**Background**

People who work in home garages and small hobby shops need one bench for work from a stool and for work standing up. They also need to push it aside when the car comes in. We want to offer a mobile, height-adjustable workbench, packed flat and put together at home. It is a mid-priced product: cost matters, but not ahead of a steady top. We plan 5,000 a year.

**Goals**

- A flat work surface of at least 1,050 x 530 mm, which the owner can sand smooth again when it is worn.
- Lowest working height 820 mm or less, highest 880 mm or more, with at least 200 mm between them.
- One person changes the height with the work still on the top, pushing with no more than 50 N, in 90 seconds or less for the full travel.
- The top stays where it is left, with nothing to lock. Its two ends rise together within 1 mm.
- One person rolls it in any direction and parks it firmly by foot.

**Constraints**

- Carries 120 kg spread over the top at any height.
- Takes 600 N from someone leaning on the front edge, even over one end, without tipping or bending anything for good.
- Survives a 200 N pull by a user who keeps adjusting at either end of travel.
- 5,000 full lifts under load.
- Parks in a bay of 1,400 x 800 mm. When nobody is adjusting it, nothing at hip height sticks out past the ends of the top.
- 34 kg at most, so that two people can lift it over a step.
- Unheated garage: dust, damp winters, dry summers, no socket nearby.
- Assembly by two people with hand tools in an hour.
- We are a metal and wood furniture maker with sheet, tube, welding, coating and joinery shops. Our suppliers cover castings, mouldings, forgings, powder metal, turned parts, gas springs, hydraulics, motors and hardware.

---

**Lifting 120 kg with 50 N**

I size the lift for 136 kg, 1,335 N, to leave a margin over the brief. About 210 N of top, frame and moving leg rises with it.

Telescoping legs with pins and holes would be cheapest, but at 120 kg the user would have to lift at least 590 N at each end. Gas springs give one fixed force, while the load varies by 1,177 N. A motor needs a socket or a battery. A screw turned by hand suits every load and needs no supply.

The thread has to hold the top and also be quick. On a Tr16 x 4 the lead angle is atan(4 / (π x 14)) = 5.2°. Greased steel on brass, at a friction of 0.12, has a friction angle of 7.1° on the thread's sloped flanks, so the thread locks itself. A lead of 8 mm gives 10.3° and would sink. A lead of 2 mm needs 115 turns for my 229 mm of travel, nearly two minutes at a turn a second. A lead of 4 mm needs 57.

Torque in the threads is 1,545 N x 7 mm x tan 12.3° = 2.4 N m. With gears, bearings and glides I estimate 2.8 N m, or 28 N on a 100 mm crank, and about 41 N if friction runs high. A crank short enough to turn beneath the top could have only 32 mm of radius and would need almost 90 N. So the crank goes beyond the left end and is dished outward to pass the top with about 25 mm for fingers. It would catch clothes there, so it pulls off over a ball detent, and the shaft end left behind is flush with the end of the top.

**Two ends that rise together**

Four legs would need four screws and more shafts. I use two columns, each in the middle of a long foot, with a low crossbar between the feet. Separate cranks would let the top go out of level, so one shaft runs from leg to leg under the top and drives both screws through 1:1 bevel gears. Both shaft gears face the same way, so both screws are right-handed and identical. Because the drive rises with the top, the shaft needs no telescoping joint.

The shaft is 9.525 mm hexagon bar. At full load the far screw takes about 1.4 N m, which twists 952 mm of bar by about 1.0°, or 0.01 mm of height. The gears float along the hexagon, so the spacing of the legs needn't be exact. Two collars keep the shaft from sliding.

In each leg the screw turns in a brass nut on a fixed tube and carries the top through a 7001 angular contact bearing, fitted with the thick side of its outer ring upward. The nut has 20 mm of thread, five turns of about 88 mm² each. Even with the whole 1,335 N on one leg the pressure is 3 MPa.

Someone will crank on at the end of travel. With 200 N on the grip, 20 N m may reach one screw alone. With friction at the stop's face, of about 9.1 mm mean radius, that makes 20 N m / (7 mm x tan 12.3° + 0.12 x 9.1 mm), or about 7.6 kN of thrust. I close both stops on the nut: a disc pinned to the screw's point meets it from below, and the screw's collar lands on it from above. The thrust stays between screw and nut, and doesn't pass through the zinc housing or the foot.

**A lean on the front edge**

600 N at 270 mm from the leg's centre is 162 N m, all on one leg at worst. The tubes overlap by 246 mm at full height, and the acetal glides at the two ends stand 217 mm apart, so each loaded glide takes 750 N, or 2.4 MPa on its running rails. The inner tube, 41.3 x 73 x 1.5 mm with its long side front to back, sees about 24 MPa. Bare tubes would have 3.3 mm of play on each side. Glides in five thicknesses let the assembler take up the scatter of tube and paint.

At the head, two plates straddle the inner tube and clamp it with eight M6 screws on steel dowels. Zinc under a screw would creep and lose the clamping force. The plates stand 0.8 mm wider than the bare tube so that the coated leg enters. Drawing them in costs the upper screws about 4 kN of their 6.7 kN. At a friction of 0.2 the joint holds 0.2 x (4 x 6.7 kN x 36.7 mm + 4 x 2.7 kN x 30.5 mm) = 263 N m.

Two 19 x 44 mm rails join the heads and hide the shaft. A folded bracket across each end supports the top out to 35 mm from its edges. Its weakest place is the notch for the shaft, where 24 mm of web is left. The lean puts 65 N m there, about 144 MPa against a yield of 235.

**Making 5,000**

Feet, legs, rails and crossbar are mild steel tube, sawn, drilled, welded and powder coated. Sheet pieces are blanked, and folded where needed. Threads sit in thick plates, plugs or rivet nuts, since tube walls are too thin to tap.

The gear housing is die-cast zinc in two like halves, so one die makes all 20,000 a year, with draft and a single parting plane. The gears are moulded from steel powder, sintered and hardened; their teeth draw along the axis. The screws are headed and thread-rolled, the nuts turned, and the collars and stop discs pressed and sintered. Glides, bushes and grip are injection-moulded. The crank is cast aluminium with a broached socket.

Solid wood can be sanded again, so the top is eleven maple staves, 25 mm thick, glued with the grain along the bench. It swells across its width, so the bracket slots give each screw 4 mm either way. Casters, bearings, plunger, inserts, pins and screws are bought.

**Putting it together**

Each leg leaves the factory closed: the housing shuts round the screw's bearing and gear, with the nut, the stop and the nut's tube below it; the housing goes into the inner tube, and that into the outer tube with its glides. At home the order is legs and crossbar, upper frame, shaft from the left, collars and plunger, brackets and crank, top, then casters. Both legs must stand at the same height before the shaft goes in. The hexagon then fits in steps of 60°, 0.67 mm of height, so the nearest fit is within 0.33 mm.

**Check against the brief**

- Surface: met, 1,100 x 540 mm of solid maple, where 1,050 x 530 is asked.
- Heights: met, 745 to 974 mm, 229 mm of travel; the limits are 820, 880 and 200.
- Hand force: met by estimate, 28 to 41 N of the 50 allowed; to be tested. Time: met, 57 turns, about a minute out of 90 seconds.
- Holds without a lock: met while thread friction stays above about 0.09. Hammering on the top is to be tested.
- Ends together: met if the two screws' leads differ by less than 0.57 mm over the travel, which the thread's tolerance must secure. Twist, backlash and the play of the hexagons add about 0.1 mm at most to the 0.33 mm set at assembly, and 1 mm is the limit.
- Rolling and parking: four 76 mm swivel casters with pedals; to be tested on a rough floor. All four pedals must be trodden down.
- 120 kg spread: met by estimate. At 136 kg the rails see about 39 MPa, the bracket notches 64 MPa and the feet, with the casters turned outward, about 30 MPa. Each screw's bearing takes about 770 N along its axis. A plain 6001 would fall short, since catalogues advise 590 N or so, a quarter of its static rating. On the angular contact 7001 of the same size the thrust counts as 0.46 x 770 = 354 N at most, against a static rating of about 1,800 N. It is to be tested, also with the feet hanging from it as the bench is lifted: that pulls about 60 N a leg in the direction it isn't made for. Should it give way, the screw's gear lands on the housing about 1 mm lower and holds the leg.
- 600 N lean: met by estimate. With the front casters turned inward it tips with 25 N m against 73 N m from the bench's own weight. For that the feet reach 4 mm past the top, front and back. Over one end the nearest caster takes about 785 N. Casters for 75 kg, or 736 N, would fall short, so these are rated at 160 kg, or 1,570 N; to be tested.
- 200 N at the stops: the shaft sees 123 MPa. I estimate 670 MPa at a gear tooth's root, against a yield of about 1,240; to be tested.
- 5,000 lifts: to be tested.
- Bay: met, about 1,150 x 705 mm in 1,400 x 800, with the crank off and every pedal pointing outward.
- Nothing past the ends: met with the crank off.
- Mass: not shown yet, about 32.7 kg against 34 with the casters' weight guessed. The thick brackets, steel dowels and crank holder are heavy, and I keep them because the lean and the hand's side force need them. A top of 1,200 x 600 mm would add 2.2 kg of maple, at 700 kg/m³, and 0.7 kg of frame, which makes 35.6 kg, so the top is smaller. I count 500 g for each caster; they are still to be weighed, and may reach 830 g each, or 700 g with the thicker brackets called for below, before the bench passes 34 kg. Heavier ones would have to be replaced.
- Damp and dust: steel that is coated, plated, blackened or greased, a lacquered top and closed legs; to be tested.
- Assembly in an hour: to be tested. It takes hex keys and a 19 mm spanner.
- Packed flat: the closed legs are the thickest pieces, 76 mm across the foot; the carton is still to be laid out.
- Price: not costed.

Two weak spots remain. If the full 136 kg stands 50 mm from a corner, it bears down 168 mm outside the rail. Half that moment, 1,335 N x 168 mm / 2 = 112 N m, reaches the bracket's notch if the top's own stiffness takes no share. The lean's 65 N m makes 144 MPa there, so this makes about 248 MPa. That is past the yield of 235 and may leave the edge slightly low. The brackets must therefore go from 3 to 4 mm sheet, which gives about 193 MPa but adds about 0.5 kg and leaves the casters only 700 g each. Also, 1,335 N x 220 mm = 294 N m may reach one head, whose joint holds 263 N m. Shims at the upper screws, so that the plates needn't be drawn in, would raise that to about 360 N m and have to be added. The nearest caster carries about 1,420 N, nearly twice what a 75 kg caster is rated for, but within the 1,570 N of these. Heavy machines belong nearer the middle, but some will stand at a corner, so the casters are to be tested under that load too, standing still.

design.py (build123d, millimetres) builds the pieces and their assembly, and ends with product, the parts list, where each made piece names the folder of its shop programs. Its other words: bodies: what moves as one, the first standing still; joins: how the copies of a body hold; joints: a tree, each at 0 in the pose drawn; holds_by: the pair that keeps a setting, or hand, or load; stops: copies that meet at the end of a range; couples: gears, screws, belts and cables; followers: pushed along until they touch; order: each copy with the way it comes from, and how far; show: about six seconds of the product at work; comes_out: pulls right out; carries: the load of its use; yearly: how many are made in a year; spec: the ratings, loads, sizes and flows of such a product. Part 1 of 2:

FILE: design.py
from math import acos, asin, cos, degrees, radians, sin, tan

from build123d import *


# Top: edge-glued staves, with threaded inserts below and a blank name plate
# The staves are drawn without their finger joints, and the panel's ends without their sanded edge
TOP_L, TOP_W, TOP_T, HEIGHT = 1100, 540, 25, 974
STAVES, EDGE_BREAK = 11, 1
STAVE_W = TOP_W / STAVES
UNDER = HEIGHT - TOP_T
INSERT_D, INSERT_L, PILOT_D, PILOT_DEPTH = 11, 18, 9, 19
BADGE_L, BADGE_H, BADGE_T, BADGE_R, BADGE_X = 76, 19, 0.8, 1, 478

# Holes for screws
M4, M5, M6, M8, M12 = 4, 5, 6, 8, 12
TAP_DRILL = {M4: 3.3, M5: 4.2, M6: 5, M8: 6.8, M12: 10.2}
M4_CLEAR, M6_CLEAR, M12_CLEAR, ACCESS_D = 4.5, 6.6, 13.5, 14

# Feet and crossbar
LEG_X = 476
FOOT_W, FOOT_H, FOOT_WALL, FOOT_R, FOOT_TOP = 76.2, 25.4, 1.9, 3, 134
FOOT_Z = FOOT_TOP - FOOT_H / 2
CREASE_Y, NOSE_ANGLE = 238, 35
SHEET, BEND_R = 1.9, 2
NOSE_W, NOSE_SLOPE, NOSE_LIP, NOSE_R = 75, 42, 7, 3
FOOT_END = CREASE_Y - SHEET / sin(radians(NOSE_ANGLE)) + FOOT_H / 2 / tan(radians(NOSE_ANGLE))
CASTER_Y = 254
PAD_L, PAD_W, PAD_T = 64, 25.4, 11.112  # caster plate
BAR_W, BAR_H, BAR_WALL, TUBE_R = 50.8, 19.05, 1.5, 3
PLATE_T, CORNER_R = 2.66, 4
TAB_L, TAB_H, TAB_SCREW_Y, VENT_D = 132, 23, 55, 5
TAB_X = LEG_X - FOOT_W / 2
BAR_L = 2 * (TAB_X - PLATE_T)
RIVNUT_D, RIVNUT_HEAD, RIVNUT_L, RIVNUT_PLAIN = 9, 10, 14, 6

# Legs, of sized precision tube
STROKE = 229
OUTER_W, OUTER_D, OUTER_L, LEG_WALL = 50.8, 82.55, 487, 1.5
INNER_W, INNER_D = 41.275, 73.025
# Glides come in five thicknesses, 0.1 apart: a coated leg takes those that leave under 0.1 of play. The middle one is drawn
GLIDE_W, GLIDE_H, GLIDE_T, GLIDE_WEB, GLIDE_RAIL, GLIDE_RAMP = 30, 32, 3.15, 1.5, 6, 0.8
LIP_T, HOOK_W, HOOK_L, HOOK_T, HOOK_GAP = 1.5, 2.5, 3, 1.2, LEG_WALL + 0.2
TONGUE_W, TONGUE_L, TONGUE_GAP = 9, 19, 1.5
PEG_HOLE, PEG_D, PEG_H, PEG_Z = 5, 4.4, 1.5, 16
INNER_BOTTOM = FOOT_TOP + STROKE + 12  # stays clear of the foot at the lowest height
HEAD_TOP = UNDER - 6.5
INNER_L = HEAD_TOP - INNER_BOTTOM

# Upper frame: two rails welded to four cheeks, whose head plates sit on the legs; the brackets' flanges sit in steps of the rails
AXIS_Z = 917
RAIL_W, RAIL_H, RAIL_WALL, RAIL_Y, RAIL_SCREW_X = 19.05, 44.45, 1.5, 52, 440
RAIL_Z = UNDER - RAIL_H / 2
PLUG_T, PLUG_H = 6.35, 31
SLEEVE_D, SLEEVE_WALL, SLEEVE_HOLE, RAIL_HOLE = 9.525, 1.2, 10, 7  # a sleeve keeps each bolt from crushing the rail
SLEEVE_PROUD = 0.5
SLEEVE_L = RAIL_H - RAIL_WALL + SLEEVE_PROUD
BRACKET_X, BRACKET_L, BRACKET_H, BRACKET_TIP, BRACKET_FLAT, BRACKET_T = 524, 470, 47, 21, 176, 3.04
NOTCH_W, NOTCH_APEX, NOTCH_R = 40, 18, 8
FLANGE_W, FLANGE_R, SLOT_X, SLOT_L = 34, 3.2, 19, 14
SLOT_YS = [k * STAVE_W for k in (-4, -2, 2, 4)]  # the slots let the top swell
RAIL_L, RAIL_STEP_X = 2 * (BRACKET_X - BRACKET_T - PLUG_T), BRACKET_X - FLANGE_W - 1
CHEEK_GAP, CHEEK_TAB_W, CHEEK_DROP = INNER_W + 0.8, 51, 41  # the gap takes four coats of powder and the scatter of tube and weld
CHEEK_W = 2 * RAIL_Y - RAIL_W
CHEEK_X = CHEEK_GAP / 2 + PLATE_T
HEAD_PLATE_W, HEAD_PLATE_L = 44, 76
HEAD_BOLTS = [(s * y, z) for y, z in ((16, -33), (26, 16)) for s in (-1, 1)]  # about the shaft
SHAFT_HOLE = 13

# Mitre gears, module 1.5 at mid-face, measured from the apex of their cones
TEETH, PRESSURE_ANGLE, BACKLASH, ROOT_ANGLE, ROOT_R = 16, 20, 0.9, 38.5, 0.6
GEAR_R, TOE_R, GEAR_FRONT, GEAR_FLOOR, GEAR_BACK, TIP_ANGLE = 14, 9.65, 8.6, 11.8, 14, 49.8
HUB_D, HUB_END, RECESS_R = 16.5, 18.6, 7.8
SPOOL_D, JOURNAL_D, SPOOL_BORE, SPOOL_HEX_L, GEAR_DRAFT = 15, 13.6, 11.4, 15, 0.3
HEX, HEX_BORE = 9.525, 9.7  # 3/8 inch drive hexagon

# Gear housing, with a 7001 angular contact bearing for the lead screw, its outer ring's thick side up,
# and two flanged bushes for the shaft's gear
# Gears, the open bearings, bushes, threads and glides take lithium grease; at its friction of 0.12 (7.1 degrees) the 5.2 degree thread locks itself.
BEARING_BORE, BEARING_D, BEARING_W, INNER_RING_D, OUTER_RING_BORE = 12, 28, 8, 17.1, 23.2
POCKET_W = BEARING_W + 0.1
HALF, DRUM_R, BARREL_R, BARREL_END, ROOM_R, SHOULDER_R, THROAT_R, BOSS_R = 18.7, 18, 17.4, 31, 15.5, 12, 9.2, 7.8
END_FLOAT, HOUSING_WALL, CAST_DRAFT, MOULD_DRAFT = 0.15, 2.4, 2, 0.6
BUSH_BORE, BUSH_SEAT_D, BUSH_FLANGE_D, BUSH_FLANGE_T = JOURNAL_D + 0.3, 17, 21, 1.2  # the bore closes as the bush is pressed in
BUSH_Z = GEAR_BACK + END_FLOAT + BUSH_FLANGE_T
# Four knurled steel dowels shut the halves; they span the tube's bore and take the head bolts, so that no zinc is clamped.
DOWEL_HOLE, DOWEL_D, DOWEL_L, DOWEL_THREAD, DOWEL_BREAK = 10, 10.08, 38.1, 14, 0.3
LUG_REACH, LUG_W, LUG_H, LUG_Z, LUG_DRILL, LUG_THREAD = 34.9, 8, 10, 5.5, 13, 10  # a screw in each half holds the housing in its tube

# Lead screw Tr16 x 4 (ISO 2904), right-handed, with its nut and nut tube
# Both stops close on the nut itself, so the thrust of a hand that cranks on reaches neither the housing nor the foot.
SCREW_D, LEAD, SCREW_COLLAR_D, SCREW_COLLAR_T, RUN_OUT = 16, 4, 22, 5, 6
SCREW_BLANK_D = 13.75  # rolls up to a full thread in the middle of class 7e (pitch diameter 13.64 to 13.905)
NECK_L, SEAT_L, DRIVE_L, TAP_DEPTH, DRILL_DEPTH = 16, 7.7, 6.7, 13, 16
NUT_L, NUT_FLANGE_D, NUT_FLANGE_T, NUT_LEAD_IN, NUT_BREAK = 32, 28, 5, 2, 0.5
NUT_RELIEF_D, NUT_RELIEF_L = 17, RUN_OUT + 1.5 * LEAD  # clears the end of the screw's thread
NUT_TUBE_D, NUT_TUBE_WALL, NUT_SEAT_D, NUT_SEAT_L = 25.4, 1.5, 23, 30
NUT_D = NUT_SEAT_D + 0.1
BASE_W, BASE_L, BASE_T, BASE_R, BASE_HOLE, BASE_SCREW_Y = 33, 66, 6.35, 6, 12, 24
STOP_D, STOP_BORE, STOP_T, STOP_PIN_D, POINT_D, POINT_L = 20, 11.4, 13, 5, 11.2, 15  # the upper stop is pinned on the screw's point
GEAR_WASHER_T = 1.2
COLLAR_Z = NUT_L + STROKE
SEAT_Z = COLLAR_Z + SCREW_COLLAR_T + NECK_L
SCREW_TIP = AXIS_Z - HUB_END - BEARING_W - SEAT_Z
SCREW_L = SEAT_Z + SEAT_L + DRIVE_L
THREAD_L = COLLAR_Z - RUN_OUT
NUT_Z = SCREW_TIP + NUT_L
NUT_TUBE_L = NUT_Z - NUT_FLANGE_T - BASE_T - FOOT_TOP

# Crank, on the left end of the sync shaft; clockwise raises the top. Its dished arm passes the top's end at a finger's 25 mm.
CRANK_X, CRANK_R, DISH = -584, 100, 23
ARM_T, ARM_ROOT_D, ARM_END_D, ARM_WALL = 14, 22, 18, 4
# Its hub runs in a holder on the left bracket, and pulls off the shaft over a ball detent
HOLDER_T, HOLDER_HOLE, HOLDER_SINK, HOLDER_PLAY = 4.76, 22.5, 25.5, 0.9
CRANK_BUSH_L, CRANK_JOURNAL_D, CRANK_PLAY, HUB_DRAFT = 16, 18, 0.2, 0.8
CRANK_HUB_L = -CRANK_X - BRACKET_X - 0.5
CRANK_SHOULDER = -CRANK_X - BRACKET_X - CRANK_BUSH_L - CRANK_PLAY
SOCKET, SOCKET_L, SOCKET_MOUTH, HUB_CORE_D = 9.6, 19.5, 12, 14.6
DETENT_L, BALL_D, BALL_LIFT = 9, 2.5, 0.8
DETENT_X = CRANK_X + CRANK_HUB_L - SOCKET_L - 1.3
SET_TURN, SET_L = 210, 6  # the set screws and the detent stand on a flat of the shaft
SHAFT_X = -TOP_L / 2
SHAFT_L = BRACKET_X - 2 - SHAFT_X
GRIP_L, GRIP_D, GRIP_NECK_D, GRIP_TIP_D, GRIP_BELLY = 86, 25, 18, 20.5, 55
GRIP_BORE, GRIP_ROOM_D, GRIP_FLOOR, GRIP_RIB, GRIP_PLAY = 10.3, 17.6, 4, 2.2, 0.3
PIN_D, PIN_L, PIN_THREAD, PIN_HEAD_D, PIN_HEAD_H, PIN_WASHER_T = 10, 50, 13, 16, 7, 1.6  # ISO 7379, on a washer
COLLAR_D, COLLAR_W, COLLAR_BORE = 22, 10, 9.8
COLLAR_X = LEG_X + CHEEK_X + 0.3

# Casters, bought as units with an M12 stem
WHEEL_D, WHEEL_W, TRAIL, AXLE_D, STEM_L = 76, 32, 25, 8, 12
CASTER_H = FOOT_TOP - FOOT_H - PAD_T
RACE_D, CROWN_Z, FORK_GAP, FORK_T = 44, 86, 36, 3
PEDAL_PIVOT, PEDAL_REACH, PEDAL_W, PEDAL_SWING = (47, 82), 97, 32, 16
CASTERS = [(-LEG_X, -CASTER_Y, -16), (-LEG_X, CASTER_Y, -28), (LEG_X, -CASTER_Y, 45), (LEG_X, CASTER_Y, 45)]

ON_BASE = (Align.CENTER, Align.CENTER, Align.MIN)
FLIP, ALONG_X = Rot(180, 0, 0), Plane.YZ.location

# Outlines of the flat pieces, as corners (x, y, radius)
RAIL_DROP, CHEEK_TOP = AXIS_Z - (UNDER - RAIL_H), HEAD_TOP - AXIS_Z


def mirrored(half):
    return half + [(-x, y, r) for x, y, r in reversed(half) if x]


def oblong(w, h, r):
    return mirrored([(w / 2, -h / 2, r), (w / 2, h / 2, r)])


CHEEK_OUTLINE = mirrored([(CHEEK_TAB_W / 2, -CHEEK_DROP, CORNER_R), (CHEEK_TAB_W / 2, -RAIL_DROP, CORNER_R),
                          (CHEEK_W / 2, -RAIL_DROP, 2), (CHEEK_W / 2, CHEEK_TOP, 2)])
HOUSING_FLANGE = mirrored([(24.5, -41.5, 8), (24.5, -20, 5), (LUG_REACH - 0.4, -10, 5), (LUG_REACH - 0.4, 24.5, 8)])
HOLDER_SCREWS = [(s * RAIL_Y, RAIL_Z - AXIS_Z) for s in (-1, 1)]
HOLDER_OUTLINE = mirrored([(14, -20, 12), (63, 1, 6), (63, 21, 6)])
BRACKET_EDGE = [(0, -NOTCH_APEX, NOTCH_R), (NOTCH_W / 2, -BRACKET_H, 18),
                (BRACKET_FLAT / 2, -BRACKET_H, 60), (BRACKET_L / 2, -BRACKET_TIP, 8)]


def outline(corners):
    """A sketch through corners (x, y, radius)."""
    with BuildSketch() as sketch:
        with BuildLine():
            Polyline([c[:2] for c in corners], close=True)
        make_face()
        for x, y, r in corners:
            if r:
                fillet(sketch.vertices().sort_by_distance((x, y, 0))[0], r)
    return sketch.sketch


def tube(w, h, wall, r):
    with BuildSketch() as sketch:
        RectangleRounded(w, h, r)
        RectangleRounded(w - 2 * wall, h - 2 * wall, r - wall, mode=Mode.SUBTRACT)
    return sketch.sketch


def turned(profile):
    """A body of revolution about z, from points (radius, z)."""
    with BuildPart() as part:
        with BuildSketch(Plane.XZ):
            Polygon(*profile, align=None)
        revolve()
    return part.part


def ring(bore, outside, width):
    return turned([(bore / 2, 0), (outside / 2, 0), (outside / 2, width), (bore / 2, width)])


def drafted(r, length, angle):
    """The radius at the far end of a drafted round."""
    return r - length * tan(radians(angle))


def blind_hole(d, depth, tap=None, tap_depth=0):
    """A drilled hole along +z with its point, and its thread at the major diameter."""
    mouth = [(tap / 2, 0), (tap / 2, tap_depth), (d / 2, tap_depth)] if tap else [(d / 2, 0)]
    return turned([(0, 0), *mouth, (d / 2, depth), (0, depth + d / 2 / tan(radians(59)))])


def set_hole(z, radius=0):
    """A place on the axis of a set screw, in a hub on the shaft."""
    return Pos(0, 0, z) * Rot(0, 0, SET_TURN) * Rot(0, 90, 0) * Pos(0, 0, radius)


# ---- Top ----

def make_stave(pilots=()):
    with BuildPart() as part:
        Box(TOP_L, STAVE_W, TOP_T, align=ON_BASE)
        for pilot in pilots:
            with Locations(pilot):
                add(blind_hole(PILOT_D, PILOT_DEPTH), mode=Mode.SUBTRACT)
    return part.part


RAIL_PILOTS = [(s * RAIL_SCREW_X, RAIL_Y - STAVE_W) for s in (-1, 1)]
BRACKET_PILOTS = [(s * (BRACKET_X - SLOT_X), 0) for s in (-1, 1)]


def make_rail_stave():
    return make_stave(RAIL_PILOTS)


def make_bracket_stave():
    return make_stave(BRACKET_PILOTS)


def make_edge_stave():
    with BuildPart() as part:
        Box(TOP_L, STAVE_W, TOP_T, align=ON_BASE)
        chamfer(part.edges().filter_by(Axis.X).group_by(Axis.Y)[-1], EDGE_BREAK)
    return part.part


def make_name_plate():
    with BuildPart() as part:
        with BuildSketch():
            RectangleRounded(BADGE_L, BADGE_H, BADGE_R)
        extrude(amount=BADGE_T)
    return part.part


# ---- Feet and crossbar ----

def make_foot():
    with BuildPart() as part:
        with BuildSketch(Plane.XZ):
            add(tube(FOOT_W, FOOT_H, FOOT_WALL, FOOT_R))
        extrude(amount=FOOT_END + FOOT_H, both=True)
        for s in (-1, 1):
            slope = (0, s * sin(radians(NOSE_ANGLE)), cos(radians(NOSE_ANGLE)))
            split(bisect_by=Plane((0, s * FOOT_END, 0), z_dir=slope), keep=Keep.BOTTOM)
        with BuildSketch():  # for the caster stems, and the key that reaches the base screws
            with GridLocations(0, 2 * CASTER_Y, 1, 2):
                Circle(M12_CLEAR / 2)
            with GridLocations(0, 2 * BASE_SCREW_Y, 1, 2):
                Circle(ACCESS_D / 2)
        extrude(amount=-FOOT_H, mode=Mode.SUBTRACT)
        with GridLocations(0, 2 * BASE_SCREW_Y, 1, 2):
            Hole(M6_CLEAR / 2)
        with Locations(Plane.YZ.offset(FOOT_W / 2)), GridLocations(2 * TAB_SCREW_Y, 0, 2, 1):
            CounterSinkHole(RIVNUT_D / 2, RIVNUT_HEAD / 2, 2 * FOOT_WALL, 90)
    return part.part


def make_nose_cap():
    """Lies along +x with its outer face at z = 0; the lip folds down."""
    fold, mid = 90 - NOSE_ANGLE, -SHEET / 2
    with BuildPart() as part:
        with BuildLine(Plane.XZ):
            slope = Line((0, mid), (NOSE_SLOPE, mid))
            bend = JernArc(slope @ 1, slope % 1, BEND_R + SHEET / 2, -fold)
            Line(bend @ 1, bend @ 1 + (bend % 1) * NOSE_LIP)
        with BuildSketch(Plane.YZ):
            with Locations((0, mid)):
                Rectangle(NOSE_W, SHEET)
        sweep()
        fillet(part.faces().sort_by(Axis.Z)[0].edges().sort_by(SortBy.LENGTH)[:2], NOSE_R)
    return part.part


def make_caster_plate():
    with BuildPart() as part:
        Box(PAD_L, PAD_W, PAD_T, align=ON_BASE)
        Hole(M12 / 2)
    return part.part


def make_crossbar():
    with BuildPart() as part:
        with BuildSketch(Plane.YZ):
            add(tube(BAR_W, BAR_H, BAR_WALL, TUBE_R))
        extrude(amount=BAR_L / 2, both=True)
    return part.part


def make_crossbar_tab():
    with BuildPart() as part:
        with BuildSketch():
            RectangleRounded(TAB_L, TAB_H, CORNER_R)
            Circle(VENT_D / 2, mode=Mode.SUBTRACT)
            with GridLocations(2 * TAB_SCREW_Y, 0, 2, 1):
                Circle(M6_CLEAR / 2, mode=Mode.SUBTRACT)
        extrude(amount=PLATE_T)
    return part.part


# ---- Legs ----

def leg_tube(w, d, length, peg_z):
    with BuildPart() as part:
        with BuildSketch():
            add(tube(w, d, LEG_WALL, TUBE_R))
        extrude(amount=length)
        with Locations((0, 0, peg_z)), Locations(Plane.YZ, Plane.XZ):
            Hole(PEG_HOLE / 2)
    return part.part


def make_outer_tube():
    return leg_tube(OUTER_W, OUTER_D, OUTER_L, OUTER_L - PEG_Z)


def make_inner_tube():
    with BuildPart() as part:
        add(leg_tube(INNER_W, INNER_D, INNER_L, PEG_Z))
        with Locations(Plane.YZ.shift_origin((0, 0, AXIS_Z - INNER_BOTTOM))):
            Hole(SHAFT_HOLE / 2)
            with Locations(HEAD_BOLTS):
                Hole(M6_CLEAR / 2)
        with PolarLocations(0, 2), Locations(Location((LUG_Z, INNER_D / 2, AXIS_Z - INNER_BOTTOM), (-90, 0, 0))):
            Hole(M4_CLEAR / 2, LEG_WALL)
    return part.part


def make_glide():
    """Its back lies on a tube at z = 0, its lip and two hooks clasp the wall's end at y = 0, its peg snaps into a hole."""
    tongue_tip = PEG_Z + PEG_D / 2 + 1
    with BuildPart() as part:
        with BuildSketch():
            with Locations((0, GLIDE_H / 2 - LIP_T)):
                Rectangle(GLIDE_W, GLIDE_H)
        extrude(amount=-GLIDE_T)
        chamfer(part.faces().sort_by(Axis.Z)[0].edges(), GLIDE_RAMP)
        with BuildSketch(Plane.XY.offset(-GLIDE_WEB)):  # relief between the two running rails
            Rectangle(GLIDE_W - 2 * GLIDE_RAIL, 2 * GLIDE_H)
        extrude(amount=-GLIDE_T, mode=Mode.SUBTRACT)
        with BuildSketch():  # the slit that frees the tongue
            with Locations((0, tongue_tip - TONGUE_L)):
                Rectangle(TONGUE_W + 2 * TONGUE_GAP, TONGUE_L + TONGUE_GAP, align=(Align.CENTER, Align.MIN))
                Rectangle(TONGUE_W, TONGUE_L, align=(Align.CENTER, Align.MIN), mode=Mode.SUBTRACT)
        extrude(amount=-GLIDE_T, mode=Mode.SUBTRACT)
        with Locations((0, -LIP_T / 2)):
            Box(GLIDE_W + 2 * HOOK_W, LIP_T, HOOK_GAP + HOOK_T, align=ON_BASE)
        with Locations((0, HOOK_L / 2, HOOK_GAP)), GridLocations(GLIDE_W + HOOK_W, 0, 2, 1):
            Box(HOOK_W, HOOK_L, HOOK_T, align=ON_BASE)
        with BuildPart():
            with Locations((0, PEG_Z)):
                Cylinder(PEG_D / 2, PEG_H, align=ON_BASE)
            split(bisect_by=Plane((0, PEG_Z, PEG_H), z_dir=(0, 0.6, 1)), keep=Keep.BOTTOM)  # lead-in
    return part.part


# ---- Upper frame ----

def make_rail():
    with BuildPart() as part:
        with BuildSketch(Plane.YZ):
            add(tube(RAIL_W, RAIL_H, RAIL_WALL, TUBE_R))
        extrude(amount=RAIL_L / 2, both=True)
        with GridLocations(2 * RAIL_SCREW_X, 0, 2, 1):
            Hole(RAIL_HOLE / 2)
        with Locations((0, 0, -RAIL_H / 2)), GridLocations(2 * RAIL_SCREW_X, 0, 2, 1):
            Cylinder(SLEEVE_HOLE / 2, RAIL_WALL, align=ON_BASE, mode=Mode.SUBTRACT)
        with Locations((0, 0, RAIL_H / 2 - BRACKET_T)), GridLocations(2 * RAIL_STEP_X + FLANGE_W, 0, 2, 1):
            Box(FLANGE_W, RAIL_W, BRACKET_T, align=ON_BASE, mode=Mode.SUBTRACT)
    return part.part


def make_rail_sleeve():
    return ring(SLEEVE_D - 2 * SLEEVE_WALL, SLEEVE_D, SLEEVE_L)


def make_rail_plug():
    with BuildPart() as part:
        Box(RAIL_W, PLUG_H, PLUG_T, align=ON_BASE)
        Hole(M6 / 2)
    return part.part

def make_cheek():
    with BuildPart() as part:
        with BuildSketch():
            add(outline(CHEEK_OUTLINE))
            Circle(SHAFT_HOLE / 2, mode=Mode.SUBTRACT)
            with Locations(HEAD_BOLTS):
                Circle(M6_CLEAR / 2, mode=Mode.SUBTRACT)
        extrude(amount=PLATE_T)
    return part.part


def make_head_plate():
    with BuildPart() as part:
        with BuildSketch():
            RectangleRounded(HEAD_PLATE_W, HEAD_PLATE_L, CORNER_R)
        extrude(amount=PLATE_T)
    return part.part

def make_bracket():
    """The web's outer face lies at z = 0, the flange's upper face at y = 0."""
    with BuildPart() as part:
        with BuildSketch(Plane.YZ):
            add(outline([(0, 0, FLANGE_R + BRACKET_T), (0, FLANGE_W, 0), (-BRACKET_T, FLANGE_W, 0),
                         (-BRACKET_T, BRACKET_T, FLANGE_R), (-BRACKET_H, BRACKET_T, 0), (-BRACKET_H, 0, 0)]))
        extrude(amount=BRACKET_L / 2, both=True)
        with BuildSketch():
            add(outline(mirrored(BRACKET_EDGE + [(BRACKET_L / 2, 1, 0)])))
            with Locations((0, -RAIL_H / 2)), GridLocations(2 * RAIL_Y, 0, 2, 1):
                Circle(M6_CLEAR / 2, mode=Mode.SUBTRACT)
        extrude(amount=FLANGE_W, mode=Mode.INTERSECT)
        fillet(part.edges().filter_by(Axis.Y).group_by(Axis.Z)[-1], CORNER_R)
        with BuildSketch(Plane.XZ):
            with Locations([(y, SLOT_X) for y in SLOT_YS]):
                SlotOverall(SLOT_L, M6_CLEAR)
        extrude(amount=BRACKET_T, mode=Mode.SUBTRACT)
    return part.part


# ---- Drive ----

def tooth_gap(z):
    """The gap between two teeth in the plane z: spherical involutes, narrowing to a rounded root."""
    base = asin(sin(radians(45)) * cos(radians(PRESSURE_ANGLE)))

    def involute(cone):
        return degrees(acos(cos(radians(cone)) / cos(base)) / sin(base) - acos(tan(base) / tan(radians(cone))))

    flank = [(cone, 90 / TEETH + BACKLASH / 2 + involute(cone) - involute(45)) for cone in (42.5, 45, 47.5, TIP_ANGLE + 1)]
    flank.insert(0, (ROOT_ANGLE, flank[0][1] - 1))
    sides = [[Vector(z * tan(radians(cone)), 0).rotate(Axis.Z, s * half) for cone, half in flank] for s in (-1, 1)]
    with BuildSketch(Plane.XY.offset(z)) as sketch:
        with BuildLine():
            for side in sides:
                Spline(side)
            Line(sides[0][0], sides[1][0])
            Line(sides[0][-1], sides[1][-1])
        make_face()
        fillet(sketch.vertices().group_by(Axis.X)[0], ROOT_R * z / GEAR_FLOOR)
    return sketch.sketch


def toothed(hub_d):
    """A mitre gear with its hub, before it has a bore."""
    tip = tan(radians(TIP_ANGLE))
    rim = drafted(GEAR_R, GEAR_BACK - GEAR_R / tip, 1)
    gap = loft([tooth_gap(GEAR_FRONT - 2), tooth_gap(GEAR_BACK + 1)], mode=Mode.PRIVATE)
    with BuildPart() as part:
        add(turned([(0, GEAR_FRONT), (GEAR_FRONT * tip, GEAR_FRONT), (rim, rim / tip), (GEAR_R, GEAR_BACK), (hub_d / 2, GEAR_BACK),
                    (drafted(hub_d / 2, HUB_END - GEAR_BACK, GEAR_DRAFT), HUB_END), (0, HUB_END)]))
        with PolarLocations(0, TEETH, start_angle=180 / TEETH):
            add(gap, mode=Mode.SUBTRACT)
    return part.part


def make_bevel_gear():
    """The lead screw's gear; its hub clamps the bearing's inner ring, and its washer lies in a recess between the teeth."""
    toe_end = GEAR_FRONT + TOE_R - RECESS_R
    with BuildPart() as part:
        add(toothed(HUB_D))
        add(turned([(0, GEAR_FRONT), (TOE_R, GEAR_FRONT), (RECESS_R, toe_end),
                    (drafted(RECESS_R, GEAR_FLOOR - toe_end, 1), GEAR_FLOOR), (0, GEAR_FLOOR)]), mode=Mode.SUBTRACT)
        with BuildSketch(Plane.XY.offset(GEAR_FLOOR)):
            RegularPolygon(HEX_BORE / 2, 6, major_radius=False)
        extrude(amount=HUB_END, taper=-GEAR_DRAFT, mode=Mode.SUBTRACT)
    return part.part


def make_shaft_gear():
    """A spool that runs in both halves of the housing; its round bore and a cone lead the shaft into the hexagon."""
    hex_start, bore = HUB_END - SPOOL_HEX_L, SPOOL_BORE / 2
    with BuildPart() as part:
        add(toothed(JOURNAL_D))
        add(turned([(0, GEAR_FLOOR), (SPOOL_D / 2, GEAR_FLOOR), (drafted(SPOOL_D / 2, GEAR_FLOOR + GEAR_BACK, GEAR_DRAFT), -GEAR_BACK),
                    (JOURNAL_D / 2, -GEAR_BACK), (drafted(JOURNAL_D / 2, HUB_END - GEAR_BACK, GEAR_DRAFT), -HUB_END), (0, -HUB_END)]))
        add(turned([(0, -HUB_END), (drafted(bore, HUB_END + hex_start, -GEAR_DRAFT), -HUB_END), (bore, hex_start),
                    (HEX_BORE / 2 - 0.2, hex_start + 1.5), (0, hex_start + 1.5)]), mode=Mode.SUBTRACT)
        with BuildSketch(Plane.XY.offset(hex_start)):
            RegularPolygon(HEX_BORE / 2, 6, major_radius=False)
        extrude(amount=SPOOL_HEX_L, taper=-GEAR_DRAFT, mode=Mode.SUBTRACT)
    return part.part


def housing_casting(stock=0):
    """One of two like halves, parted at z = 0. The shaft runs along z, the lead screw hangs along -y."""
    seat, top, bottom = BEARING_D / 2 - stock, -HUB_END - stock, -HUB_END - POCKET_W + stock
    room, bore, throat = GEAR_R + 0.8, BUSH_SEAT_D / 2 - stock, -HUB_END - POCKET_W - 0.8
    with BuildPart() as part:
        with BuildSketch():
            Polygon((0, -BARREL_END), (BARREL_R, -BARREL_END + 1), (BARREL_R, 0), (0, 0), align=None)
        revolve(axis=Axis((0, 0, 0), (0, -1, 0)), revolution_arc=180)
        Cone(DRUM_R, drafted(DRUM_R, HALF, CAST_DRAFT), HALF, align=ON_BASE)
        with Locations(HEAD_BOLTS):
            Cone(BOSS_R, drafted(BOSS_R, HALF, CAST_DRAFT), HALF, align=ON_BASE)
        with BuildSketch():
            add(outline(HOUSING_FLANGE))
        extrude(amount=HOUSING_WALL, taper=CAST_DRAFT)
        with BuildSketch():
            RectangleRounded(2 * LUG_REACH, LUG_W, 1)
        extrude(amount=LUG_H, taper=CAST_DRAFT / 2)
        with BuildSketch():  # room for the screw's gear, and the bearing's pocket between two shoulders
            add(outline([(0, -2 * BARREL_END, 0), (THROAT_R, -2 * BARREL_END, 0), (THROAT_R, throat - 1.2, 0), (SHOULDER_R, throat, 0),
                         (SHOULDER_R, bottom, 0), (seat, bottom, stock), (seat, top, stock), (SHOULDER_R, top, 0),
                         (SHOULDER_R, -GEAR_BACK - 1.5, 0), (room, -GEAR_BACK - 1, 0.6), (room, 0, 0), (0, 0, 0)]))
        revolve(axis=Axis.Y, mode=Mode.SUBTRACT)
        with BuildSketch(Plane.XZ):  # room for the shaft's gear, and the seat of its bush
            add(outline([(0, 0, 0), (ROOM_R, 0, 0), (drafted(ROOM_R, BUSH_Z, CAST_DRAFT), BUSH_Z, 0.6), (bore, BUSH_Z, 0),
                         (bore - stock / 2, HALF, 0), (0, HALF, 0)]))
        revolve(mode=Mode.SUBTRACT)
        with Locations(HEAD_BOLTS):
            Cone(DOWEL_HOLE / 2 - 0.2, drafted(DOWEL_HOLE / 2 - 0.2, HALF, 1.5), HALF, align=ON_BASE, mode=Mode.SUBTRACT)
    return part.part


def make_gear_housing():
    with BuildPart() as part:
        add(housing_casting())
        with Locations(HEAD_BOLTS):
            Hole(DOWEL_HOLE / 2)
        with Locations(Location((LUG_REACH, 0, LUG_Z), (0, -90, 0))):
            add(blind_hole(TAP_DRILL[M4], LUG_DRILL, M4, LUG_THREAD), mode=Mode.SUBTRACT)
    return part.part


def make_head_dowel():
    with BuildPart() as part:
        Cylinder(DOWEL_D / 2, DOWEL_L)
        chamfer(part.edges().filter_by(GeomType.CIRCLE), DOWEL_BREAK)
        Hole(TAP_DRILL[M6] / 2)
        with Locations(Location(), FLIP), Locations((0, 0, DOWEL_L / 2)):
            Hole(M6 / 2, DOWEL_THREAD)
    return part.part


def make_shaft_bush():
    """Pressed into a housing half up to its flange, which takes the gear's thrust."""
    barrel, end = BUSH_SEAT_D / 2 + 0.04, HALF - BUSH_Z
    return turned([(BUSH_BORE / 2, -BUSH_FLANGE_T), (BUSH_FLANGE_D / 2, -BUSH_FLANGE_T), (BUSH_FLANGE_D / 2, 0), (barrel, 0),
                   (barrel, end - 0.6), (barrel - 0.3, end), (BUSH_BORE / 2, end)])


def make_sync_shaft():
    with BuildPart() as part:
        with BuildSketch():
            RegularPolygon(HEX / 2, 6, major_radius=False)
        extrude(amount=SHAFT_L)
        with Locations(set_hole(DETENT_X - SHAFT_X)):
            Hole(M4 / 2)
    return part.part


def make_collar():
    with BuildPart() as part:
        with BuildSketch():
            Circle(COLLAR_D / 2)
            RegularPolygon(COLLAR_BORE / 2, 6, major_radius=False, mode=Mode.SUBTRACT)
        extrude(amount=COLLAR_W)
        with Locations(set_hole(COLLAR_W / 2)):
            Cylinder(M5 / 2, COLLAR_D, align=ON_BASE, mode=Mode.SUBTRACT)
    return part.part


def make_lead_screw():
    neck, seat_top = COLLAR_Z + SCREW_COLLAR_T, SEAT_Z + SEAT_L
    with BuildPart() as part:
        add(turned([(0, -POINT_L), (POINT_D / 2, -POINT_L), (POINT_D / 2, 0), (SCREW_D / 2, 0), (SCREW_D / 2, THREAD_L),
                    (SCREW_BLANK_D / 2, THREAD_L), (SCREW_BLANK_D / 2, COLLAR_Z), (SCREW_COLLAR_D / 2, COLLAR_Z), (SCREW_COLLAR_D / 2, neck),
                    (HUB_D / 2, neck), (HUB_D / 2, SEAT_Z), (BEARING_BORE / 2, SEAT_Z), (BEARING_BORE / 2, seat_top), (0, seat_top)]))
        with BuildSketch(Plane.XY.offset(SCREW_L)):
            RegularPolygon(HEX / 2, 6, major_radius=False)
        extrude(amount=-DRIVE_L)
        with Locations(Plane.YZ.shift_origin((0, 0, -STOP_T / 2))):
            Hole(STOP_PIN_D / 2)
        with Locations(Location((0, 0, SCREW_L), (180, 0, 0))):
            add(blind_hole(TAP_DRILL[M5], DRILL_DEPTH, M5, TAP_DEPTH), mode=Mode.SUBTRACT)
    return part.part


def make_stop_disc():
    with BuildPart() as part:
        add(ring(STOP_BORE, STOP_D, STOP_T))
        with Locations(Plane.YZ.shift_origin((0, 0, STOP_T / 2))):
            Hole(STOP_PIN_D / 2)
    return part.part


def make_lift_nut():
    """A shouldered nut; its knurled barrel is pressed into the nut tube."""
    barrel, flange = NUT_D / 2, NUT_FLANGE_D / 2
    with BuildPart() as part:
        add(turned([(0, NUT_RELIEF_L), (NUT_RELIEF_D / 2, NUT_RELIEF_L), (NUT_RELIEF_D / 2, 0), (flange, 0),
                    (flange, NUT_FLANGE_T - NUT_BREAK), (flange - NUT_BREAK, NUT_FLANGE_T), (barrel, NUT_FLANGE_T),
                    (barrel, NUT_L - NUT_LEAD_IN), (barrel - NUT_BREAK, NUT_L), (0, NUT_L)]))
        Hole(SCREW_D / 2)
    return part.part


def make_nut_tube():
    with BuildPart() as part:
        Cylinder(NUT_TUBE_D / 2, NUT_TUBE_L, align=ON_BASE)
        Hole(NUT_TUBE_D / 2 - NUT_TUBE_WALL)
        with Locations((0, 0, NUT_TUBE_L)):
            Hole(NUT_SEAT_D / 2, NUT_SEAT_L)
    return part.part


def make_base_plate():
    with BuildPart() as part:
        with BuildSketch():
            RectangleRounded(BASE_W, BASE_L, BASE_R)
        extrude(amount=BASE_T)
        Hole(BASE_HOLE / 2)
        with GridLocations(0, 2 * BASE_SCREW_Y, 1, 2):
            Hole(M6 / 2)
    return part.part


# ---- Crank ----

def under_arm(z):
    """All that lies below the dished arm's outer face, raised by z."""
    root, end = ARM_ROOT_D / 2 + 1, CRANK_R - ARM_END_D / 2 - 1
    with BuildPart() as part:
        with BuildSketch(Plane.XZ):
            Polygon((-CRANK_R, z), (root, z), (end, z - DISH), (2 * CRANK_R, z - DISH), (2 * CRANK_R, -CRANK_R), (-CRANK_R, -CRANK_R), align=None)
        extrude(amount=CRANK_R, both=True)
    return part.part


def dished(plan, depth, edge_r):
    """A plan drawn up with draft, to that depth above the arm's outer face."""
    with BuildPart() as part:
        extrude(Pos(0, 0, -DISH) * plan, DISH + 2 * ARM_T, dir=(0, 0, 1), taper=CAST_DRAFT)
        add(under_arm(depth), mode=Mode.INTERSECT)
        fillet(part.faces().filter_by(lambda face: face.normal_at().Z > 0.5).edges().filter_by(Axis.Y, reverse=True), edge_r)
    return part.part


def arm_pocket():
    """The arm is cored from its outer side"""
    root, end = (ARM_ROOT_D / 2 + 2, ARM_ROOT_D / 2 - ARM_WALL), (CRANK_R - ARM_END_D / 2 - 2, ARM_END_D / 2 - ARM_WALL)
    return dished(outline([(x, s * y, 2.5) for (x, y), s in ((root, -1), (end, -1), (end, 1), (root, 1))]), ARM_T - ARM_WALL, 0.8)


def crank_casting():
    hub, journal, socket = ARM_ROOT_D / 2, CRANK_JOURNAL_D / 2, CRANK_HUB_L - SOCKET_L
    core = drafted(HUB_CORE_D / 2, socket, 1.6)
    wide = drafted(hub, DISH, -CAST_DRAFT)
    lean = degrees(asin((wide - ARM_END_D / 2) / CRANK_R))
    root, end = (Vector(0, r).rotate(Axis.Z, -lean) for r in (wide, ARM_END_D / 2))
    with BuildSketch() as plan:
        with BuildLine():
            ThreePointArc(root, (-wide, 0), (root.X, -root.Y))
            ThreePointArc((CRANK_R + end.X, end.Y), (CRANK_R + ARM_END_D / 2, 0), (CRANK_R + end.X, -end.Y))
            for s in (-1, 1):
                Line((root.X, s * root.Y), (CRANK_R + end.X, s * end.Y))
        make_face()
    with BuildPart() as part:
        add(dished(plan.sketch, ARM_T, 1.5))
        add([under_arm(0), arm_pocket()], mode=Mode.SUBTRACT)
        add(turned([(0, 0), (hub + 0.2, 0), (drafted(hub, CRANK_SHOULDER, HUB_DRAFT), CRANK_SHOULDER), (journal, CRANK_SHOULDER),
                    (drafted(journal, CRANK_HUB_L - CRANK_SHOULDER, HUB_DRAFT), CRANK_HUB_L), (0, CRANK_HUB_L)]))
        # The detent's ball drops behind the cone at the end of the hub's core
        add(turned([(0, 0), (HUB_CORE_D / 2, 0), (core, socket - core + SOCKET / 2), (SOCKET / 2 - 0.2, socket + 0.2),
                    (drafted(SOCKET / 2 - 0.2, SOCKET_L, 2), CRANK_HUB_L), (0, CRANK_HUB_L)]), mode=Mode.SUBTRACT)
    return part.part


def make_crank():
    with BuildPart() as part:
        add(crank_casting())
        with BuildSketch(Plane.XY.offset(CRANK_HUB_L)):
            RegularPolygon(SOCKET / 2, 6, major_radius=False)
        extrude(amount=-CRANK_HUB_L, mode=Mode.SUBTRACT)
        with Locations((0, 0, CRANK_HUB_L)):
            CounterSinkHole(SOCKET / 2 - 0.05, SOCKET_MOUTH / 2, SOCKET_L, 90)
        with Locations((CRANK_R, 0)):
            Hole(M8 / 2)
    return part.part


def make_crank_holder():
    """Its screw holes have play, so that it is centred on the crank before it is tightened."""
    with BuildPart() as part:
        with BuildSketch():
            add(outline(HOLDER_OUTLINE))
            with Locations(HOLDER_SCREWS):
                Circle((M6_CLEAR + HOLDER_PLAY) / 2, mode=Mode.SUBTRACT)
        extrude(amount=-HOLDER_T)
        CounterSinkHole(HOLDER_HOLE / 2, HOLDER_SINK / 2, HOLDER_T, 90)
    return part.part


def make_crank_bush():
    """Pressed into the holder; its countersunk rim is shut in by the bracket."""
    barrel, rim, bore = HOLDER_HOLE / 2 + 0.05, HOLDER_SINK / 2 - 0.5, (CRANK_JOURNAL_D + CRANK_PLAY) / 2
    return turned([(drafted(bore, CRANK_BUSH_L, HUB_DRAFT), 0), (rim, 0), (rim, -0.5), (barrel, barrel - rim - 0.5),
                   (drafted(barrel, CRANK_BUSH_L, HUB_DRAFT), -CRANK_BUSH_L), (bore, -CRANK_BUSH_L)])


def make_grip():
    """A hollow barrel; four ribs inside run on the pin and take its head."""
    rib_end, neck = PIN_L - 2 * GRIP_PLAY, 18
    with BuildPart() as part:
        with BuildSketch(Plane.XZ):
            with BuildLine():
                Spline((GRIP_NECK_D / 2, 0), (GRIP_D / 2 - 0.6, neck + 4), tangents=((0.1, 1), (0.03, 1)))
                Polyline((GRIP_D / 2 - 0.6, neck + 4), (GRIP_D / 2, GRIP_BELLY), (GRIP_D / 2 - 0.4, GRIP_L - 10))
                TangentArc((GRIP_D / 2 - 0.4, GRIP_L - 10), (GRIP_TIP_D / 2, GRIP_L), tangent=(-0.015, 1))
                Polyline((GRIP_TIP_D / 2, GRIP_L), (GRIP_ROOM_D / 2 + 0.6, GRIP_L), (GRIP_ROOM_D / 2 - 0.6, neck + 4),
                         (GRIP_BORE / 2 + 1.5, GRIP_FLOOR), (0, GRIP_FLOOR), (0, 0), (GRIP_NECK_D / 2, 0))
            make_face()
        revolve()
        with BuildSketch(Plane.XZ):
            Polygon((0, GRIP_FLOOR), (GRIP_NECK_D / 2 - 1, GRIP_FLOOR), (GRIP_ROOM_D / 2 + 1, neck + 4),
                    (GRIP_ROOM_D / 2 + 1, rib_end), (0, rib_end), align=None)
        room = revolve(mode=Mode.PRIVATE)
        with BuildPart():
            with BuildSketch():
                with PolarLocations(0, 2, angular_range=180):
                    Rectangle(GRIP_D, GRIP_RIB + 0.6)
            extrude(amount=rib_end, taper=MOULD_DRAFT)
            add(room, mode=Mode.INTERSECT)
        Cone(GRIP_BORE / 2, drafted(GRIP_BORE / 2, rib_end, -0.5), rib_end, align=ON_BASE, mode=Mode.SUBTRACT)
    return part.part


# ---- Bought parts ----

def make_button_screw(d, length):
    head_d, head_h, key = {M4: (7.6, 2.2, 2.5), M5: (9.5, 2.75, 3), M6: (10.5, 3.3, 4)}[d]  # ISO 7380
    with BuildPart() as part:
        with BuildSketch(Plane.XZ):
            with BuildLine():
                Polyline((0.4 * d, head_h), (0, head_h), (0, -length), (d / 2 - 0.6, -length), (d / 2, 0.6 - length),
                         (d / 2, 0), (head_d / 2, 0), (head_d / 2, 0.5))
                RadiusArc((0.4 * d, head_h), (head_d / 2, 0.5), d)
            make_face()
        revolve()
        with BuildSketch(Plane.XY.offset(head_h)):
            RegularPolygon(key / 2, 6, major_radius=False)
        extrude(amount=-0.6 * head_h, mode=Mode.SUBTRACT)
    return part.part


def make_set_screw():
    with BuildPart() as part:  # ISO 4026 M5 x 6
        add(turned([(0, 0), (0, -SET_L), (1.9, -SET_L), (M5 / 2, 0.6 - SET_L), (M5 / 2, 0)]))
        with BuildSketch():
            RegularPolygon(1.25, 6, major_radius=False)
        extrude(amount=-2.3, mode=Mode.SUBTRACT)
    return part.part


def make_outer_ring():
    """With its balls and cage."""
    with BuildPart() as part:
        add(ring(OUTER_RING_BORE, BEARING_D, BEARING_W))
        with Locations((0, 0, 0.3)):
            add(ring(INNER_RING_D + 0.1, OUTER_RING_BORE, BEARING_W - 0.6))
    return part.part


def make_detent_body():
    with BuildPart() as part:
        with Locations(FLIP):
            Cylinder(M4 / 2, DETENT_L, align=ON_BASE)
        Hole(BALL_D / 2 + 0.03, BALL_D + BALL_LIFT)
        with BuildSketch(Plane.XY.offset(-DETENT_L)):
            RegularPolygon(1, 6, major_radius=False)
        extrude(amount=2, mode=Mode.SUBTRACT)
    return part.part


def make_rivet_nut():
    """Thin head, threaded in its far end; the bulge that sets behind the wall is left off"""
    sink, sleeve = (RIVNUT_HEAD - RIVNUT_D) / 2, RIVNUT_D / 2 - 0.8
    return turned([(sleeve, 0), (sleeve, -RIVNUT_PLAIN), (M6 / 2, -RIVNUT_PLAIN), (M6 / 2, -RIVNUT_L), (RIVNUT_D / 2, -RIVNUT_L),
                   (RIVNUT_D / 2, -sink), (RIVNUT_HEAD / 2, 0)])

def make_grip_pin():
    with BuildPart() as part:
        add(turned([(0, -PIN_THREAD), (M8 / 2, -PIN_THREAD), (M8 / 2, 0), (PIN_D / 2, 0), (PIN_D / 2, PIN_L),
                    (PIN_HEAD_D / 2, PIN_L), (PIN_HEAD_D / 2, PIN_L + PIN_HEAD_H), (0, PIN_L + PIN_HEAD_H)]))
        with BuildSketch(Plane.XY.offset(PIN_L + PIN_HEAD_H)):
            RegularPolygon(2.5, 6, major_radius=False)
        extrude(amount=-4.2, mode=Mode.SUBTRACT)
    return part.part

def make_caster_stem():
    with BuildPart() as part:
        add(turned([(0, CROWN_Z - 6), (9, CROWN_Z - 6), (9, CROWN_Z - 3.1), (6, CROWN_Z - 3.1), (6, CROWN_Z + 0.1),
                    (RACE_D / 2 - 1, CROWN_Z + 0.1), (RACE_D / 2 - 1, CROWN_Z + 3), (RACE_D / 2 - 6, CROWN_Z + 6),
                    (M12 / 2, CROWN_Z + 6), (M12 / 2, CASTER_H + STEM_L), (0, CASTER_H + STEM_L)]))
        with BuildSketch(Plane.XY.offset(CASTER_H)):
            RegularPolygon(9.5, 6, major_radius=False)
        extrude(amount=CROWN_Z + 6 - CASTER_H)
    return part.part


def make_caster_fork():
    side, axle, (pivot_x, pivot_z) = FORK_GAP / 2 + FORK_T, WHEEL_D / 2, PEDAL_PIVOT
    with BuildPart() as part:
        with BuildSketch(Plane.XZ):
            add(outline([(-12, CROWN_Z, 0), (-8, 64, 20), (TRAIL - 6, axle - 10, 8), (TRAIL + 10, axle - 10, 8), (TRAIL + 9, 72, 6),
                         (pivot_x + 14, 72, 4), (pivot_x + 14, CROWN_Z, 3)]))
        extrude(amount=side, both=True)
        Box(4 * WHEEL_D, FORK_GAP, 4 * WHEEL_D, mode=Mode.SUBTRACT)
        add(turned([(6.1, CROWN_Z), (6.1, CROWN_Z - 3), (RACE_D / 2 - 4, CROWN_Z - 3), (RACE_D / 2 - 4, CROWN_Z - 9),
                    (RACE_D / 2 - 2, CROWN_Z - 9), (RACE_D / 2, CROWN_Z - 5), (RACE_D / 2, CROWN_Z)]))
        for x, z, d in ((TRAIL, axle, AXLE_D), (pivot_x, pivot_z, 4)):  # axle and pedal rivet, with their heads
            with Locations(Location((x, 0, z), (90, 0, 0))):
                Cylinder(d / 2, 2 * side)
                with Locations((0, 0, side + 1.2), (0, 0, -side - 1.2)):
                    Cylinder(0.8 * d, 2.4)
    return part.part


def make_caster_wheel():
    r, w = WHEEL_D / 2, WHEEL_W / 2
    with BuildPart() as part:
        with BuildSketch(Plane.XZ):
            half = [(AXLE_D / 2 + 0.1, FORK_GAP / 2 - 0.2, 0), (10, FORK_GAP / 2 - 0.2, 1), (11, w - 5, 2),
                    (r - 11, w - 5, 2), (r - 10, w, 1), (r, w, 7)]
            add(outline(half + [(x, -y, k) for x, y, k in reversed(half)]))
        revolve()
    return part.part


def make_caster_pedal():
    """About its rivet: a lever with a tread plate, and a shoe that comes down on the tyre."""
    reach = PEDAL_REACH - PEDAL_PIVOT[0]
    with BuildPart() as part:
        with BuildSketch(Plane.XZ):
            add(outline([(-20, 3, 1), (-6, -4, 3), (5, -5, 2), (9, -16, 1), (12, -15, 1), (11, 3, 2), (19, 8, 0), (19, 11, 0),
                         (-8, 11, 4), (-20, 8, 2)]))
            Circle(2.1, mode=Mode.SUBTRACT)
        extrude(amount=FORK_GAP / 2 - 0.2, both=True)
        with BuildSketch(Plane.XY.offset(8)):
            add(outline([(17, -9, 0), (reach, -PEDAL_W / 2 - 3, 8), (reach, PEDAL_W / 2 + 3, 8), (17, 9, 0)]))
        extrude(amount=3)
    return part.part


# ---- Where the pieces lie ----

SIDES, LEGS = (-1, 1), (-LEG_X, LEG_X)
ENDS = [Rot(0, 0, 180), Location()]  # left and right end of the bench
FEET = [end * Location((LEG_X, 0, FOOT_Z), (0, 0, 180)) for end in ENDS]
TAB_SCREWS = [foot * ALONG_X * Pos(s * TAB_SCREW_Y, 0, FOOT_W / 2) for foot in FEET for s in SIDES]
HEADS = [Pos(x, 0, AXIS_Z) for x in LEGS]
HALVES = [head * end * ALONG_X for head in HEADS for end in ENDS]
SHAFT = Location((0, 0, AXIS_Z), (0, 90, 0))
SCREWS = [Location((x, 0, SCREW_TIP), (0, 0, 180 / TEETH)) for x in LEGS]
STOP_PINS = [place * Pos(0, 0, -STOP_T / 2) * ALONG_X for place in SCREWS]
HOLDER = Pos(-BRACKET_X, 0, AXIS_Z) * ALONG_X
DETENT = SHAFT * set_hole(DETENT_X, HEX / 2)
GRIP = SHAFT * Pos(CRANK_R, 0, CRANK_X - DISH - PIN_WASHER_T) * FLIP
FORKS = [Location((x, y, 0), (0, 0, swivel)) for x, y, swivel in CASTERS]
RAIL_SCREWS = [(sx * RAIL_SCREW_X, sy * RAIL_Y) for sx in SIDES for sy in SIDES]
TOP_SCREWS = [(s * (BRACKET_X - SLOT_X), y) for s in SIDES for y in SLOT_YS]
SET_SCREW_X = [s * (COLLAR_X + COLLAR_W / 2) for s in SIDES]
BRACKET_SCREWS = [end * Pos(x, s * RAIL_Y, RAIL_Z) * ALONG_X for end, x in zip(ENDS, (BRACKET_X + HOLDER_T, BRACKET_X)) for s in SIDES]


def glide_places(z, w, d, way):
    """Four glides on a tube's end: inside it and hanging down (way -1), or outside it and standing (way 1)."""
    return [Pos(x, 0, z) * Rot(0, 0, 90 * k) * Plane(((w, d)[k % 2] / 2, 0, 0), (0, -1, 0), (-way, 0, 0)).location
            for x in LEGS for k in range(4)]


if __name__ == "__main__":
    stave, rail_stave, bracket_stave, edge_stave = make_stave(), make_rail_stave(), make_bracket_stave(), make_edge_stave()
    foot, nose_cap, caster_plate, tab = make_foot(), make_nose_cap(), make_caster_plate(), make_crossbar_tab()
    outer_tube, inner_tube, glide = make_outer_tube(), make_inner_tube(), make_glide()
    rail, rail_plug, cheek, bracket = make_rail(), make_rail_plug(), make_cheek(), make_bracket()
    gear, housing, bush, lead_screw = make_bevel_gear(), make_gear_housing(), make_shaft_bush(), make_lead_screw()
    lift_nut, nut_tube, base_plate = make_lift_nut(), make_nut_tube(), make_base_plate()
    short_screw, screw, bolt = (make_button_screw(M6, length) for length in (10, 16, 55))
    gear_screw, sleeve = make_button_screw(M5, 12), make_rail_sleeve()
    set_screw, rivet_nut, collar, housing_screw = make_set_screw(), make_rivet_nut(), make_collar(), make_button_screw(M4, 10)
    shaft_gear, dowel, head_plate, stop_disc = make_shaft_gear(), make_head_dowel(), make_head_plate(), make_stop_disc()
    inner_ring, outer_ring = ring(BEARING_BORE, INNER_RING_D, BEARING_W), make_outer_ring()
    stop_pin = ring(STOP_PIN_D - 2, STOP_PIN_D, STOP_D)
    gear_washer, insert = ring(5.3, 15, GEAR_WASHER_T), ring(M6, INSERT_D, INSERT_L)
    stem, fork, wheel, pedal = make_caster_stem(), make_caster_fork(), make_caster_wheel(), make_caster_pedal()
    gear_floor = AXIS_Z - GEAR_FLOOR - SCREW_TIP
    assembly = Compound(children=[
        *[place * foot for place in FEET],  # Foot
        *[Pos(x, s * CREASE_Y, FOOT_TOP) * Rot(0, 0, 90 * s) * Rot(0, NOSE_ANGLE, 0) * nose_cap for x in LEGS for s in SIDES],  # Nose cap
        *[Pos(x, y, CASTER_H) * caster_plate for x, y, _ in CASTERS],  # Caster plate
        *[place * rivet_nut for place in TAB_SCREWS],  # Rivet nut
        Pos(0, 0, FOOT_Z) * make_crossbar(),  # Crossbar-1
        *[end * Pos(BAR_L / 2, 0, FOOT_Z) * ALONG_X * tab for end in ENDS],  # Crossbar tab
        *[place * Pos(0, 0, PLATE_T) * screw for place in TAB_SCREWS],  # Crossbar screw
        *[Pos(x, 0, FOOT_TOP) * outer_tube for x in LEGS],  # Outer tube
        *[Pos(x, 0, INNER_BOTTOM) * inner_tube for x in LEGS],  # Inner tube
        *[place * glide for place in glide_places(FOOT_TOP + OUTER_L, OUTER_W - 2 * LEG_WALL, OUTER_D - 2 * LEG_WALL, -1)],  # Glide
        *[place * glide for place in glide_places(INNER_BOTTOM, INNER_W, INNER_D, 1)],  # Glide
        *[Pos(x, 0, FOOT_TOP + BASE_T) * nut_tube for x in LEGS],  # Nut tube
        *[Pos(x, 0, FOOT_TOP) * base_plate for x in LEGS],  # Base plate
        *[Pos(x, s * BASE_SCREW_Y, FOOT_TOP - FOOT_WALL) * FLIP * short_screw for x in LEGS for s in SIDES],  # Base screw
        *[Pos(x, 0, NUT_Z) * FLIP * lift_nut for x in LEGS],  # Lift nut
        *[place * lead_screw for place in SCREWS],  # Lead screw
        *[place * FLIP * stop_disc for place in SCREWS],  # Stop disc
        *[place * Pos(0, 0, -STOP_D / 2) * stop_pin for place in STOP_PINS],  # Stop pin
        *[place * Pos(0, 0, SEAT_Z) * inner_ring for place in SCREWS],  # Bearing inner ring
        *[place * Pos(0, 0, SEAT_Z) * outer_ring for place in SCREWS],  # Bearing outer ring
        *[place * Pos(0, 0, AXIS_Z - SCREW_TIP) * FLIP * gear for place in SCREWS],  # Bevel gear
        *[place * Pos(0, 0, gear_floor) * gear_washer for place in SCREWS],  # Gear washer
        *[place * Pos(0, 0, gear_floor + GEAR_WASHER_T) * gear_screw for place in SCREWS],  # Gear screw
        *[SHAFT * Pos(0, 0, x) * shaft_gear for x in LEGS],  # Shaft gear
        *[half * Pos(0, 0, BUSH_Z) * bush for half in HALVES],  # Shaft bush
        *[half * housing for half in HALVES],  # Gear housing
        *[head * ALONG_X * Pos(*spot) * dowel for head in HEADS for spot in HEAD_BOLTS],  # Head dowel
        *[half * Location((INNER_D / 2, 0, LUG_Z), (0, 90, 0)) * housing_screw for half in HALVES],  # Housing screw
        *[Pos(0, s * RAIL_Y, RAIL_Z) * rail for s in SIDES],  # Rail
        *[end * Pos(RAIL_L / 2, s * RAIL_Y, RAIL_Z) * ALONG_X * rail_plug for end in ENDS for s in SIDES],  # Rail plug
        *[half * Pos(0, 0, CHEEK_GAP / 2) * cheek for half in HALVES],  # Cheek
        *[Pos(x, 0, HEAD_TOP) * head_plate for x in LEGS],  # Head plate
        *[half * Pos(*spot, CHEEK_X) * screw for half in HALVES for spot in HEAD_BOLTS],  # Head bolt
        SHAFT * Pos(0, 0, SHAFT_X) * make_sync_shaft(),  # Sync shaft-1
